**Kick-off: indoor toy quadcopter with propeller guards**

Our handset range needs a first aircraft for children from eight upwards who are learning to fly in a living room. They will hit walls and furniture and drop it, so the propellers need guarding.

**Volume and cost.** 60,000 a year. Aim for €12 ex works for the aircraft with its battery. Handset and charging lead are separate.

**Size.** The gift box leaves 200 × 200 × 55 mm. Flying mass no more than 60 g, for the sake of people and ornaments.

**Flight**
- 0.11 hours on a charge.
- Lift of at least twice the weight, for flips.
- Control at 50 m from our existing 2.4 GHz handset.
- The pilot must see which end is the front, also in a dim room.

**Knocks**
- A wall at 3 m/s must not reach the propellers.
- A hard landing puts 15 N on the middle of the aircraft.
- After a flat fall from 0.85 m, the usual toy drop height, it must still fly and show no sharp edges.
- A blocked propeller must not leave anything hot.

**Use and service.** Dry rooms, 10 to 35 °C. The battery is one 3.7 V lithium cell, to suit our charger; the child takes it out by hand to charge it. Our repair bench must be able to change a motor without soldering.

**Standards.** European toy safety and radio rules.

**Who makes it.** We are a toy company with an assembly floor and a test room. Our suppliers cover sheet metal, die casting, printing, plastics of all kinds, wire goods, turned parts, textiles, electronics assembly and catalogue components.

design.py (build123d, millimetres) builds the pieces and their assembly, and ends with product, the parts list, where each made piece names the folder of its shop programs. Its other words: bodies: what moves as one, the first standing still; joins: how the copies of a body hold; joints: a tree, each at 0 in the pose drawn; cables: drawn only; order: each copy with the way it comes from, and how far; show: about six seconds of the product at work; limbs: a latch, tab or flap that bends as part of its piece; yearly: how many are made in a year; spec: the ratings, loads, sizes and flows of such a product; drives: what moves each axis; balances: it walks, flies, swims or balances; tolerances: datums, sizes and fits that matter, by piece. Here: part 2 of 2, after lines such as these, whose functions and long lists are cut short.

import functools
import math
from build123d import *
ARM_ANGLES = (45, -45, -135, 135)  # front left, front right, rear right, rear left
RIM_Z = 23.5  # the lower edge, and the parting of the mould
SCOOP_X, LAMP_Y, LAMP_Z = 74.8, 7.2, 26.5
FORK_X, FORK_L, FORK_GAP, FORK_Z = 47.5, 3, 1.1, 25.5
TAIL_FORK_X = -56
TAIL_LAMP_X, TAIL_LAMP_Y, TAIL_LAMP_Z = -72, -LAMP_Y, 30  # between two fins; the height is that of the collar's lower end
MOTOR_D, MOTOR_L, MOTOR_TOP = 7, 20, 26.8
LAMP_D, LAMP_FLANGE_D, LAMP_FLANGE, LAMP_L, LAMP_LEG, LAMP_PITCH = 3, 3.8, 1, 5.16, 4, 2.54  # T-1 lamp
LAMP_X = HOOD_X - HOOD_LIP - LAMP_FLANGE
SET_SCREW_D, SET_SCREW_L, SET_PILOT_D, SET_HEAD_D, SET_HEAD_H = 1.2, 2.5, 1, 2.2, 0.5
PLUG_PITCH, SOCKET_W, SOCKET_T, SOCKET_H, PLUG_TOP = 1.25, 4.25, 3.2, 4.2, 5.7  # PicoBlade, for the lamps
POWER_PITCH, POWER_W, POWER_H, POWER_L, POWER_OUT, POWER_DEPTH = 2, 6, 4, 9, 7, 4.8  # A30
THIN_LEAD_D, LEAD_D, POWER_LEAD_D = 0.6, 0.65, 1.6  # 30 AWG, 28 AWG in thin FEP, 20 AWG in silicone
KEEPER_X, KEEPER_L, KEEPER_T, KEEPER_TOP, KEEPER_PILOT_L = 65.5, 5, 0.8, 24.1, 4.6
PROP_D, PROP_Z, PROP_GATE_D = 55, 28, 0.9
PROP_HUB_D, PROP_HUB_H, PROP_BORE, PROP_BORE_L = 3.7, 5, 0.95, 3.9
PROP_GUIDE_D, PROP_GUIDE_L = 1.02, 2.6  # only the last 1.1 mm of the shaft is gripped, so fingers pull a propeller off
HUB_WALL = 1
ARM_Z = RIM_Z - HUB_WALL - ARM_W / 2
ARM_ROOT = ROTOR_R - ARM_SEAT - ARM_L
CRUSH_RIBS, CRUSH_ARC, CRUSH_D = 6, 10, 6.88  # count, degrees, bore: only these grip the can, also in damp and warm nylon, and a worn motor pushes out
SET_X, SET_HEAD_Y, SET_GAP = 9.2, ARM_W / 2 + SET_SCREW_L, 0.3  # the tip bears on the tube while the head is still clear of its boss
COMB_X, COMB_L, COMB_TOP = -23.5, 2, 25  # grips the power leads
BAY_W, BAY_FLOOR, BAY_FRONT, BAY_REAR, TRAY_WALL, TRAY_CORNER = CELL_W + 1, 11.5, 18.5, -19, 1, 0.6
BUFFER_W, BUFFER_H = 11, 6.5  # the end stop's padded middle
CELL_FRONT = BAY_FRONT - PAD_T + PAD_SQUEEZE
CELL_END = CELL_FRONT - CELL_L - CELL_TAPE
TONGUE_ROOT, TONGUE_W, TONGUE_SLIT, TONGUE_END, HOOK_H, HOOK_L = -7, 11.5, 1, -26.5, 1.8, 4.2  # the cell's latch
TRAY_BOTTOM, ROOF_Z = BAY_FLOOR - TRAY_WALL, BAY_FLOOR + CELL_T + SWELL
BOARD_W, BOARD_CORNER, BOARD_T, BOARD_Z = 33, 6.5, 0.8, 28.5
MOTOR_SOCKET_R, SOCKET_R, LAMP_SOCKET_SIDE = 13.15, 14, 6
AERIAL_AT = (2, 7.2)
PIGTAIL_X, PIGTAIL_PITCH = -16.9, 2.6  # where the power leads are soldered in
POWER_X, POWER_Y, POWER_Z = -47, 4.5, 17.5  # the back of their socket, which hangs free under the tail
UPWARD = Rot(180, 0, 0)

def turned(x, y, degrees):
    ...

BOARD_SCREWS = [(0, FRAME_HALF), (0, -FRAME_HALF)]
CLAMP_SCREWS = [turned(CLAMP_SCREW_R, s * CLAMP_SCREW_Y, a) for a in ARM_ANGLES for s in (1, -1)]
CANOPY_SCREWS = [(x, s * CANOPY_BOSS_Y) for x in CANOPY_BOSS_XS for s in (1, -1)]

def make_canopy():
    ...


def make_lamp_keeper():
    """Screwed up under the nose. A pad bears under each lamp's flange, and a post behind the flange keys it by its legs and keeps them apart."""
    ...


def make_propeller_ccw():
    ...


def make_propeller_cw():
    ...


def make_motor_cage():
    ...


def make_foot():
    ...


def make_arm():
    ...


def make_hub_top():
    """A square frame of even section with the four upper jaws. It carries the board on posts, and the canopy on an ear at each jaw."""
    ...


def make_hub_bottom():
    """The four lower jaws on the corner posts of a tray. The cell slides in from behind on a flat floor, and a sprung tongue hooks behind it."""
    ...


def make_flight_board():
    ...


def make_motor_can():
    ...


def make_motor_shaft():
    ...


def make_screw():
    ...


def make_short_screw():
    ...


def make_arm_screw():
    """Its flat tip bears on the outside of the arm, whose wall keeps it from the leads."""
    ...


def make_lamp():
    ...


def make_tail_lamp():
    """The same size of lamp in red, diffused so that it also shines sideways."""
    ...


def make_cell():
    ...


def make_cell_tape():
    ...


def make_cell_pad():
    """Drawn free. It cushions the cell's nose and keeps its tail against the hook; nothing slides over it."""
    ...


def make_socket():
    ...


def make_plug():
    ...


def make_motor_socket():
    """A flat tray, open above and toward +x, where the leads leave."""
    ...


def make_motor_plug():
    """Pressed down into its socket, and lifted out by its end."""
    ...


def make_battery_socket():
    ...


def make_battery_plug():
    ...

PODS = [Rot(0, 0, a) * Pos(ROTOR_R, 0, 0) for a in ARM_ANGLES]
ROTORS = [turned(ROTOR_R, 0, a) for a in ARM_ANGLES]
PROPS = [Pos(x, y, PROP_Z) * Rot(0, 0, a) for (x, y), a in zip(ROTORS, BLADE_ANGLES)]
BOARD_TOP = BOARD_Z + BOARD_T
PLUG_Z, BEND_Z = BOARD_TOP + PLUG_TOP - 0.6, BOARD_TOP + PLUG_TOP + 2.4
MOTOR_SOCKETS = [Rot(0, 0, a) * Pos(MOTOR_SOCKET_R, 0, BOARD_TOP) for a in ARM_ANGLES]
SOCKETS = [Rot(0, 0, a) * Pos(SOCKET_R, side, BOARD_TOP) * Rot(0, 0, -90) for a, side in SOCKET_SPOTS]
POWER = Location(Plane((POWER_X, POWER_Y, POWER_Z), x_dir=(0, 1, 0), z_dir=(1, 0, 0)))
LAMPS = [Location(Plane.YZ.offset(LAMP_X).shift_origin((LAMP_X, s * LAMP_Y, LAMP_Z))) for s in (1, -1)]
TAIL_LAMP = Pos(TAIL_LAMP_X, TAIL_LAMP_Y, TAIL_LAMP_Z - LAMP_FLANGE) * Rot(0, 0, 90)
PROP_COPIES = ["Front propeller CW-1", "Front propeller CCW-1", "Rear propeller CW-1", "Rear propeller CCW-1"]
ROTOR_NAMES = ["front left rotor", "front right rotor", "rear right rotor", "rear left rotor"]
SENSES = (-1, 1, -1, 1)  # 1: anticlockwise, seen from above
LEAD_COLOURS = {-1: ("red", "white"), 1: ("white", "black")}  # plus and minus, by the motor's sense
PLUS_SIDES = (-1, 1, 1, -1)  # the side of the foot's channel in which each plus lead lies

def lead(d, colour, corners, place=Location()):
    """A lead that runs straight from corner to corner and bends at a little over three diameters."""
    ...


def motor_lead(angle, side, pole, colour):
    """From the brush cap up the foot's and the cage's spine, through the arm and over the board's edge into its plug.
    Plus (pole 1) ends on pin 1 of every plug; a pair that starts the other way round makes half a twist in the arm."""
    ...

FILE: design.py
def lamp_lead(side, leg, colour):
    """From a lamp's leg through the fork and round a loop in the hump, which lets the canopy lift off."""
    x, y = turned(SOCKET_R, side * (leg * PLUG_PITCH / 2 - LAMP_SOCKET_SIDE), side * 45)
    at_lamp, in_fork = side * (LAMP_Y + leg * LAMP_PITCH / 2), side * (THIN_LEAD_D / 2 - 0.01)
    low, high = LAMP_Z + 0.6 - leg * 0.4, BEND_Z - leg * 0.4
    corners = [(LAMP_X - LAMP_LEG, at_lamp, LAMP_Z), (60, at_lamp, LAMP_Z), (FORK_X + 5, in_fork, low), (35, in_fork, low), (21, in_fork, high),
               (2, in_fork, high), (2, y, high), (x, y, high), (x, y, PLUG_Z)]
    return lead(THIN_LEAD_D, colour, corners)


def tail_lamp_lead(leg, colour):
    """From a leg of the tail lamp through the rear fork and round a loop in the hump, like the others."""
    x, y = turned(SOCKET_R, leg * PLUG_PITCH / 2 - LAMP_SOCKET_SIDE, -135)
    at_lamp, in_fork = TAIL_LAMP_Y + leg * LAMP_PITCH / 2, leg * (THIN_LEAD_D / 2 - 0.01)
    start, low, high = TAIL_LAMP_Z - LAMP_FLANGE - LAMP_LEG + 0.4, 27 - leg * 0.25, BEND_Z - leg * 0.4
    corners = [(TAIL_LAMP_X + 0.25, at_lamp, start), (-68.5, at_lamp, start), (TAIL_FORK_X - 4, in_fork, low), (TAIL_FORK_X + 6, in_fork, low),
               (-32, in_fork, high), (-4, in_fork, high), (-4, y, high), (x, y, high), (x, y, PLUG_Z)]
    return lead(THIN_LEAD_D, colour, corners)


def battery_lead(side, colour):
    y = POWER_Y + side * POWER_PITCH / 2
    return lead(POWER_LEAD_D, colour, [(CELL_END, y, POWER_Z), (POWER_X + POWER_L + POWER_OUT - 0.6, y, POWER_Z)])


def pigtail(side, colour):
    """From under the board through the comb, round a loop in the tail and forward into the battery socket."""
    near, far = side * PIGTAIL_PITCH / 2, POWER_Y + side * POWER_PITCH / 2
    low, high, turn = BOARD_Z - 3.2 * POWER_LEAD_D, POWER_Z + 6.4 * POWER_LEAD_D, POWER_X - 3.4 * POWER_LEAD_D
    corners = [(PIGTAIL_X, near, BOARD_Z), (PIGTAIL_X, near, low), (COMB_X - 4, near, low), (POWER_X + 4, far, high), (turn, far, high),
               (turn, far, POWER_Z), (POWER_X + 0.6, far, POWER_Z)]
    return lead(POWER_LEAD_D, colour, corners)


def aerial():
    """A quarter wave at 2.4 GHz, 31 mm, laid aft under the crest."""
    x, y = turned(*AERIAL_AT, 45)
    return lead(THIN_LEAD_D, "white", [(x, y, BOARD_TOP), (x, y, BOARD_TOP + 9), (x - 23, y / 2, BOARD_TOP + 8)])


if __name__ == "__main__":
    can, shaft, cage, foot, arm = make_motor_can(), make_motor_shaft(), make_motor_cage(), make_foot(), make_arm()
    long_screw, arm_screw, lamp, small_socket, small_plug = make_screw(), make_arm_screw(), make_lamp(), make_socket(), make_plug()
    short_screw, motor_socket, motor_plug = make_short_screw(), make_motor_socket(), make_motor_plug()
    assembly = Compound(children=[
        Location() * make_hub_bottom(),  # Hub bottom-1
        Location() * make_hub_top(),  # Hub top-1
        Location() * make_canopy(),  # Canopy-1
        *[Rot(0, 0, a) * Pos(ARM_ROOT, 0, ARM_Z) * arm for a in ARM_ANGLES],  # Arm
        *[pod * cage for pod in PODS],  # Motor cage
        *[pod * foot for pod in PODS],  # Foot
        *[pod * Pos(0, 0, MOTOR_TOP) * can for pod in PODS],  # Motor can
        *[pod * Pos(0, 0, MOTOR_TOP) * shaft for pod in PODS],  # Motor shaft
        PROPS[0] * make_propeller_cw(),  # Front propeller CW-1
        PROPS[1] * make_propeller_ccw(),  # Front propeller CCW-1
        PROPS[2] * make_propeller_cw(),  # Rear propeller CW-1
        PROPS[3] * make_propeller_ccw(),  # Rear propeller CCW-1
        *[pod * Pos(-SET_X, -SET_HEAD_Y, ARM_Z) * Rot(90, 0, 0) * arm_screw for pod in PODS],  # Arm screw
        *[Pos(x, y, RIM_Z) * long_screw for x, y in CLAMP_SCREWS],  # Screw
        *[Pos(x, y, RIM_Z - HUB_WALL) * UPWARD * long_screw for x, y in CANOPY_SCREWS],  # Screw
        *[Pos(x, y, BOARD_TOP) * short_screw for x, y in BOARD_SCREWS],  # Short screw
        Pos(KEEPER_X, 0, KEEPER_TOP - KEEPER_T) * UPWARD * short_screw,  # Short screw-3
        Pos(0, 0, BOARD_Z) * Rot(0, 0, 45) * make_flight_board(),  # Flight board-1
        *[place * motor_socket for place in MOTOR_SOCKETS],  # Motor socket
        *[place * motor_plug for place in MOTOR_SOCKETS],  # Motor plug
        *[place * small_socket for place in SOCKETS],  # Socket
        *[place * small_plug for place in SOCKETS],  # Plug
        POWER * make_battery_socket(),  # Battery socket-1
        POWER * make_battery_plug(),  # Battery plug-1
        Pos(CELL_FRONT, 0, BAY_FLOOR) * make_cell(),  # Cell-1
        Pos(CELL_FRONT, 0, BAY_FLOOR) * make_cell_tape(),  # Cell tape-1
        Pos(BAY_FRONT, 0, BAY_FLOOR + BUFFER_H) * make_cell_pad(),  # Cell pad-1
        *[place * lamp for place in LAMPS],  # Lamp
        TAIL_LAMP * make_tail_lamp(),  # Tail lamp-1
        Location() * make_lamp_keeper(),  # Lamp keeper-1
    ])

UP, DOWN, THREE, FOUR = [0, 0, 1], [0, 0, -1], range(1, 4), range(1, 5)
MOTOR = "coreless motor 7 x 20, shaft 1, 3.7 V, 48000 rpm"
BATTERY = "lithium polymer pouch cell 752035, 3.7 V, 380 mAh, 30C, with a 15 A protection board, leads and a pull tab"
product = {
    "name": "Toy quadcopter with guard canopy",
    "yearly": 60000,
    "pieces": {
        "Canopy": {"folder": "canopy", "material": "PP", "finish": "black plastic"},
        "Hub top": {"folder": "hub_top", "material": "PA6", "finish": "black plastic"},
        "Hub bottom": {"folder": "hub_bottom", "material": "PA6", "finish": "black plastic"},
        "Lamp keeper": {"folder": "lamp_keeper", "material": "PA6", "finish": "black plastic"},
        "Arm": {"bought": "pultruded carbon fibre square tube 2.5 x 2.5, bore 1.7, cut 37 long and deburred", "material": "carbon fibre", "finish": "#33312f plastic", "grams": 0.22},
        "Motor cage": {"folder": "motor_cage", "material": "PA6", "finish": "black plastic"},
        "Foot": {"folder": "foot", "material": "PA6", "finish": "black plastic"},
        "Front propeller CW": {"folder": "propeller_cw", "material": "PA6", "finish": "#ff9500 plastic"},
        "Front propeller CCW": {"folder": "propeller_ccw", "material": "PA6", "finish": "#ff9500 plastic"},
        "Rear propeller CW": {"folder": "propeller_cw", "material": "PA6", "finish": "#2a2a2d plastic"},
        "Rear propeller CCW": {"folder": "propeller_ccw", "material": "PA6", "finish": "#2a2a2d plastic"},
        "Flight board": {"folder": "flight_board", "material": "FR4", "finish": "green"},
        "Motor can": {"bought": MOTOR, "material": "steel, nickel plated", "finish": "nickel", "grams": 3.31},
        "Motor shaft": {"bought": MOTOR, "material": "stainless steel", "finish": "steel", "grams": 0.18},
        "Screw": {"bought": "TAPPING 1.4x6", "finish": "blackened steel"},
        "Short screw": {"bought": "TAPPING 1.4x4", "finish": "blackened steel"},
        "Arm screw": {"bought": "thread-forming screw M1.2 x 2.5, wafer head, cross recess, flat tip", "material": "steel", "finish": "blackened steel", "grams": 0.03,
                      "threads": [{"male": True, "d": SET_SCREW_D, "pitch": -0.25, "from": [0, 0, 0], "to": [0, 0, -SET_SCREW_L]}]},
        "Lamp": {"bought": "LED 3", "finish": "clear"},
        "Tail lamp": {"bought": "red diffused LED, 3 mm, 2 V", "material": "epoxy", "finish": "red plastic", "grams": 0.04},
        "Cell": {"bought": BATTERY, "material": "foil pouch, lithium polymer", "finish": "silver foil", "grams": 10.6},
        "Cell tape": {"bought": BATTERY, "material": "circuit board under polyimide tape", "finish": "yellow tape", "grams": 0.7},
        "Cell pad": {"bought": "self-adhesive foam tape 5 x 1.5, 10 long", "material": "foam", "finish": "black foam", "grams": 0.01},
        "Motor socket": {"bought": "board socket Pico-EZmate 1.2 mm, 2 pins, top mating, keyed, 3 A", "material": "LCP", "finish": "black plastic", "grams": 0.03},
        "Motor plug": {"bought": "crimp plug Pico-EZmate 1.2 mm, 2 pins, keyed, 28 AWG, 3 A", "material": "LCP", "finish": "white plastic", "grams": 0.03},
        "Socket": {"bought": "board socket 1.25 mm, 2 pins, upright, keyed, 1 A", "material": "nylon", "finish": "ivory plastic", "grams": 0.05},
        "Plug": {"bought": "crimp plug 1.25 mm, 2 pins, keyed, 1 A", "material": "nylon", "finish": "white plastic", "grams": 0.04},
        "Battery socket": {"bought": "cable socket A30 on a 20 AWG pigtail, 2 solid pins, keyed, 15 A", "material": "nylon", "finish": "black plastic", "grams": 0.25},
        "Battery plug": {"bought": "battery plug A30, 2 contacts, keyed, 15 A", "material": "nylon", "finish": "black plastic", "grams": 0.25},
    },
    "bodies": {"frame": [], **{name: [f"Motor shaft-{k}", prop] for k, (name, prop) in enumerate(zip(ROTOR_NAMES, PROP_COPIES), 1)}},
    "joins": [
        *[[f"{a}-{k}", f"{b}-{k}", "press"] for k in FOUR for a, b in (("Motor can", "Motor cage"), ("Arm", "Motor cage"))],
        *[[f"Foot-{k}", f"Motor cage-{k}", "snap"] for k in FOUR],
        *[[f"Arm-{k}", half, "clamp"] for k in FOUR for half in ("Hub bottom-1", "Hub top-1")],
        *[[f"Motor shaft-{k}", prop, "press"] for k, prop in zip(FOUR, PROP_COPIES)],
        *[[f"{kind}-{k}", "Flight board-1", "solder"] for kind, count in (("Motor socket", FOUR), ("Socket", THREE)) for k in count],
        *[[f"Motor plug-{k}", f"Motor socket-{k}", "press"] for k in FOUR],  # held by their sprung contacts and a friction lock
        *[[f"Plug-{k}", f"Socket-{k}", "press"] for k in THREE],  # likewise
        ["Battery plug-1", "Battery socket-1", "press"],  # held by its sprung contacts
        ["Cell tape-1", "Hub bottom-1", "snap"],
        ["Cell tape-1", "Cell-1", "glue"],  # welded to the cell's tabs and taped on by its maker
        ["Cell pad-1", "Hub bottom-1", "glue"],
        ["Tail lamp-1", "Canopy-1", "press"],
    ],
    "limbs": [{"name": "cell latch", "of": "Hub bottom-1", "at": [TONGUE_ROOT, 0, BAY_FLOOR - TRAY_WALL / 2], "axis": [0, -1, 0], "range": [0, 8.5],
               "box": [[TONGUE_END - 1, -(TONGUE_W + TONGUE_SLIT) / 2, TRAY_BOTTOM - 1], [TONGUE_ROOT, (TONGUE_W + TONGUE_SLIT) / 2, BAY_FLOOR + HOOK_H + 1]]}],
    "joints": [{"name": name, "type": "hinge", "on": "frame", "moves": name, "at": [x, y, PROP_Z], "axis": [0, 0, sense]} for name, (x, y), sense in zip(ROTOR_NAMES, ROTORS, SENSES)],
    # Direct drive, 0.74 mNm an ampere. The motor gives 1 mNm at its usual 1.4 A, at an estimated 33,000 rpm.
    # This blade is estimated to hover (12 g) at 16,000 rpm and 0.6 mNm, and to lift 30 g at full throttle: 25,000 rpm, 1.4 mNm, 2 A.
    "drives": [{"joint": name, "by": [f"Motor can-{k}", f"Motor shaft-{k}"], "rated": 0.001, "peak": 0.002, "speed": 33000 * 6} for k, name in zip(FOUR, ROTOR_NAMES)],
    "balances": True,
    # The core pins of the two press fits that carry a motor's torque are held closer than the rest of their moulds
    "tolerances": {
        **{copy.removesuffix("-1"): {"features": [{"at": [0, 0, (PROP_GUIDE_L + PROP_BORE_L) / 2], "d": PROP_BORE, "size": [-0.04, 0.02]}]} for copy in PROP_COPIES},
        "Motor cage": {"features": [{"at": [0, CRUSH_D / 2, ARM_Z], "size": [-0.045, 0.04]}]},
    },
    # VBAT: the cell, 3.7 V, 11.4 A at 30C, through its 15 A protection board, 20 AWG leads, the 15 A battery plug and the pigtail (J1);
    # 10.8 A with all four motors at their peak, 8 A at full throttle, and 7 minutes at a mean of 3.3 A. It is taken out to be charged.
    # +3V0: regulator U4, 250 mA, for the controller U1, the gyro and accelerometer U2, the amplifiers U5 to U8 and the radio U3, whose
    # aerial is the white wire on W1.
    # Motors 1 to 4: VBAT, 2 A each at full throttle and 2.7 A at their peak, switched by the MOSFETs Q1 to Q4 (5 A) with 2 A flyback
    # diodes D1 to D4; two 28 AWG leads each through the arm to the 3 A sockets J2 to J5, which all have plus on pin 1.
    # Each switch has a 10 milliohm shunt (R17 to R20), whose amplifier (U5 to U8) gives 0.5 V an ampere to an analogue input of U1.
    # A winding of 0.83 ohm would draw 4.5 A at rest, so U1 cuts the duty back at 2.7 A (the drives' peak), and stops all four motors
    # when one stays there for 0.2 s: a blocked propeller.
    # Lamps 1 and 2: VBAT through 47 ohms, 15 mA each, flashed by Q5; two leads each under the spine to J6 and J7.
    # Tail lamp: VBAT through 120 ohms, 14 mA, flashed by Q5; two leads under the hump to J8.
    # There is no brake, encoder or stop button: the battery plug is the switch, and hangs below the rim where two hands can grip it.
    # The firmware that does this, steadies it and cuts the motors when the signal is lost is left out, as are the handset and the charger
    "cables": [
        *[motor_lead(a, pole * side, pole, colour) for a, side, sense in zip(ARM_ANGLES, PLUS_SIDES, SENSES) for pole, colour in zip((1, -1), LEAD_COLOURS[sense])],
        *[lamp_lead(side, leg, "red" if side == leg else "black") for side in (1, -1) for leg in (1, -1)],
        *[tail_lamp_lead(leg, colour) for leg, colour in ((1, "red"), (-1, "black"))],
        *[run(side, colour) for run in (battery_lead, pigtail) for side, colour in ((1, "red"), (-1, "black"))],
        aerial(),  # its far end is free
    ],
    # Each arm is built at a bench, and is the spare part: the motor's leads, with their contacts crimped on, go one after the other
    # straight through the empty cage and through the loose tube (0.4 mm to spare), and the contacts then click into the plug.
    "order": [
        *[{"group": f"arm {k}", "steps": [
            {"put": [f"Motor cage-{k}"]},
            {"put": [f"Motor can-{k}", f"Motor shaft-{k}"], "from": DOWN, "travel": 20},
            {"put": [f"Foot-{k}"], "from": DOWN, "travel": 15},
            {"put": [f"Arm-{k}"], "from": [*turned(-1, 0, a), 0], "travel": 10},
            {"put": [f"Arm screw-{k}"], "from": [*turned(0, -1, a), 0], "travel": 6},
        ]} for k, a in zip(FOUR, ARM_ANGLES)],
        {"group": "board", "steps": [
            {"put": ["Flight board-1"]},
            {"put": [*(f"Motor socket-{k}" for k in FOUR), "Socket-1", "Socket-2", "Socket-3"], "from": UP, "travel": 8},
        ]},
        {"group": "canopy", "steps": [
            {"put": ["Canopy-1"]},
            {"put": ["Lamp-1", "Lamp-2"], "path": [[-5, 0, 0], [0, 0, -10]]},
            {"put": ["Lamp keeper-1"], "from": DOWN, "travel": 10},
            {"put": ["Short screw-3"], "from": DOWN, "travel": 10},
            {"put": ["Tail lamp-1"], "from": DOWN, "travel": 10},
        ]},
        {"put": ["Hub bottom-1"]},
        {"put": ["Cell pad-1"], "path": [[-5, 0, 0], [0, 0, 15]]},
        *[{"put": [f"@arm {k}"], "from": UP, "travel": 25} for k in FOUR],
        {"put": ["Hub top-1"], "from": UP, "travel": 20},
        {"put": [f"Screw-{k}" for k in range(1, 9)], "from": UP, "travel": 15},
        {"put": ["@board"], "from": UP, "travel": 15},
        {"put": ["Short screw-1", "Short screw-2"], "from": UP, "travel": 12},
        {"put": [*(f"Motor plug-{k}" for k in FOUR), "Plug-1", "Plug-2", "Plug-3"], "from": UP, "travel": 8},
        {"put": ["@canopy"], "from": UP, "travel": 30},
        {"put": [f"Screw-{k}" for k in range(9, 13)], "from": DOWN, "travel": 20},
        {"put": PROP_COPIES, "from": UP, "travel": 15},
        {"put": ["Cell-1", "Cell tape-1"], "from": [-1, 0, 0], "travel": 50},
        {"group": "power", "steps": [
            {"put": ["Battery plug-1"]},
            {"put": ["Battery socket-1"], "from": [-1, 0, 0], "travel": 8},
        ]},
        {"put": ["@power"], "from": DOWN, "travel": 20},
    ],
    "show": [
        {"light": True, "seconds": 0.5},
        *[{"move": dict(zip(ROTOR_NAMES, (360 * n for n in turns))), "seconds": 1.4, "steady": True} for turns in ((1, 1, 1, 1), (5, 5, 5, 5), (8, 8, 10, 10), (13, 11, 15, 13))],
    ],
    "spec": {"size": [177, 169, None], "grams": 48.6, "volts": 3.7, "watts": 12, "run_hours": 0.11,
             "loads": [{"on": "Hub top-1", "newtons": 15, "way": DOWN}]},  # a hard landing: 50 g on the 30 grams between the arms
}
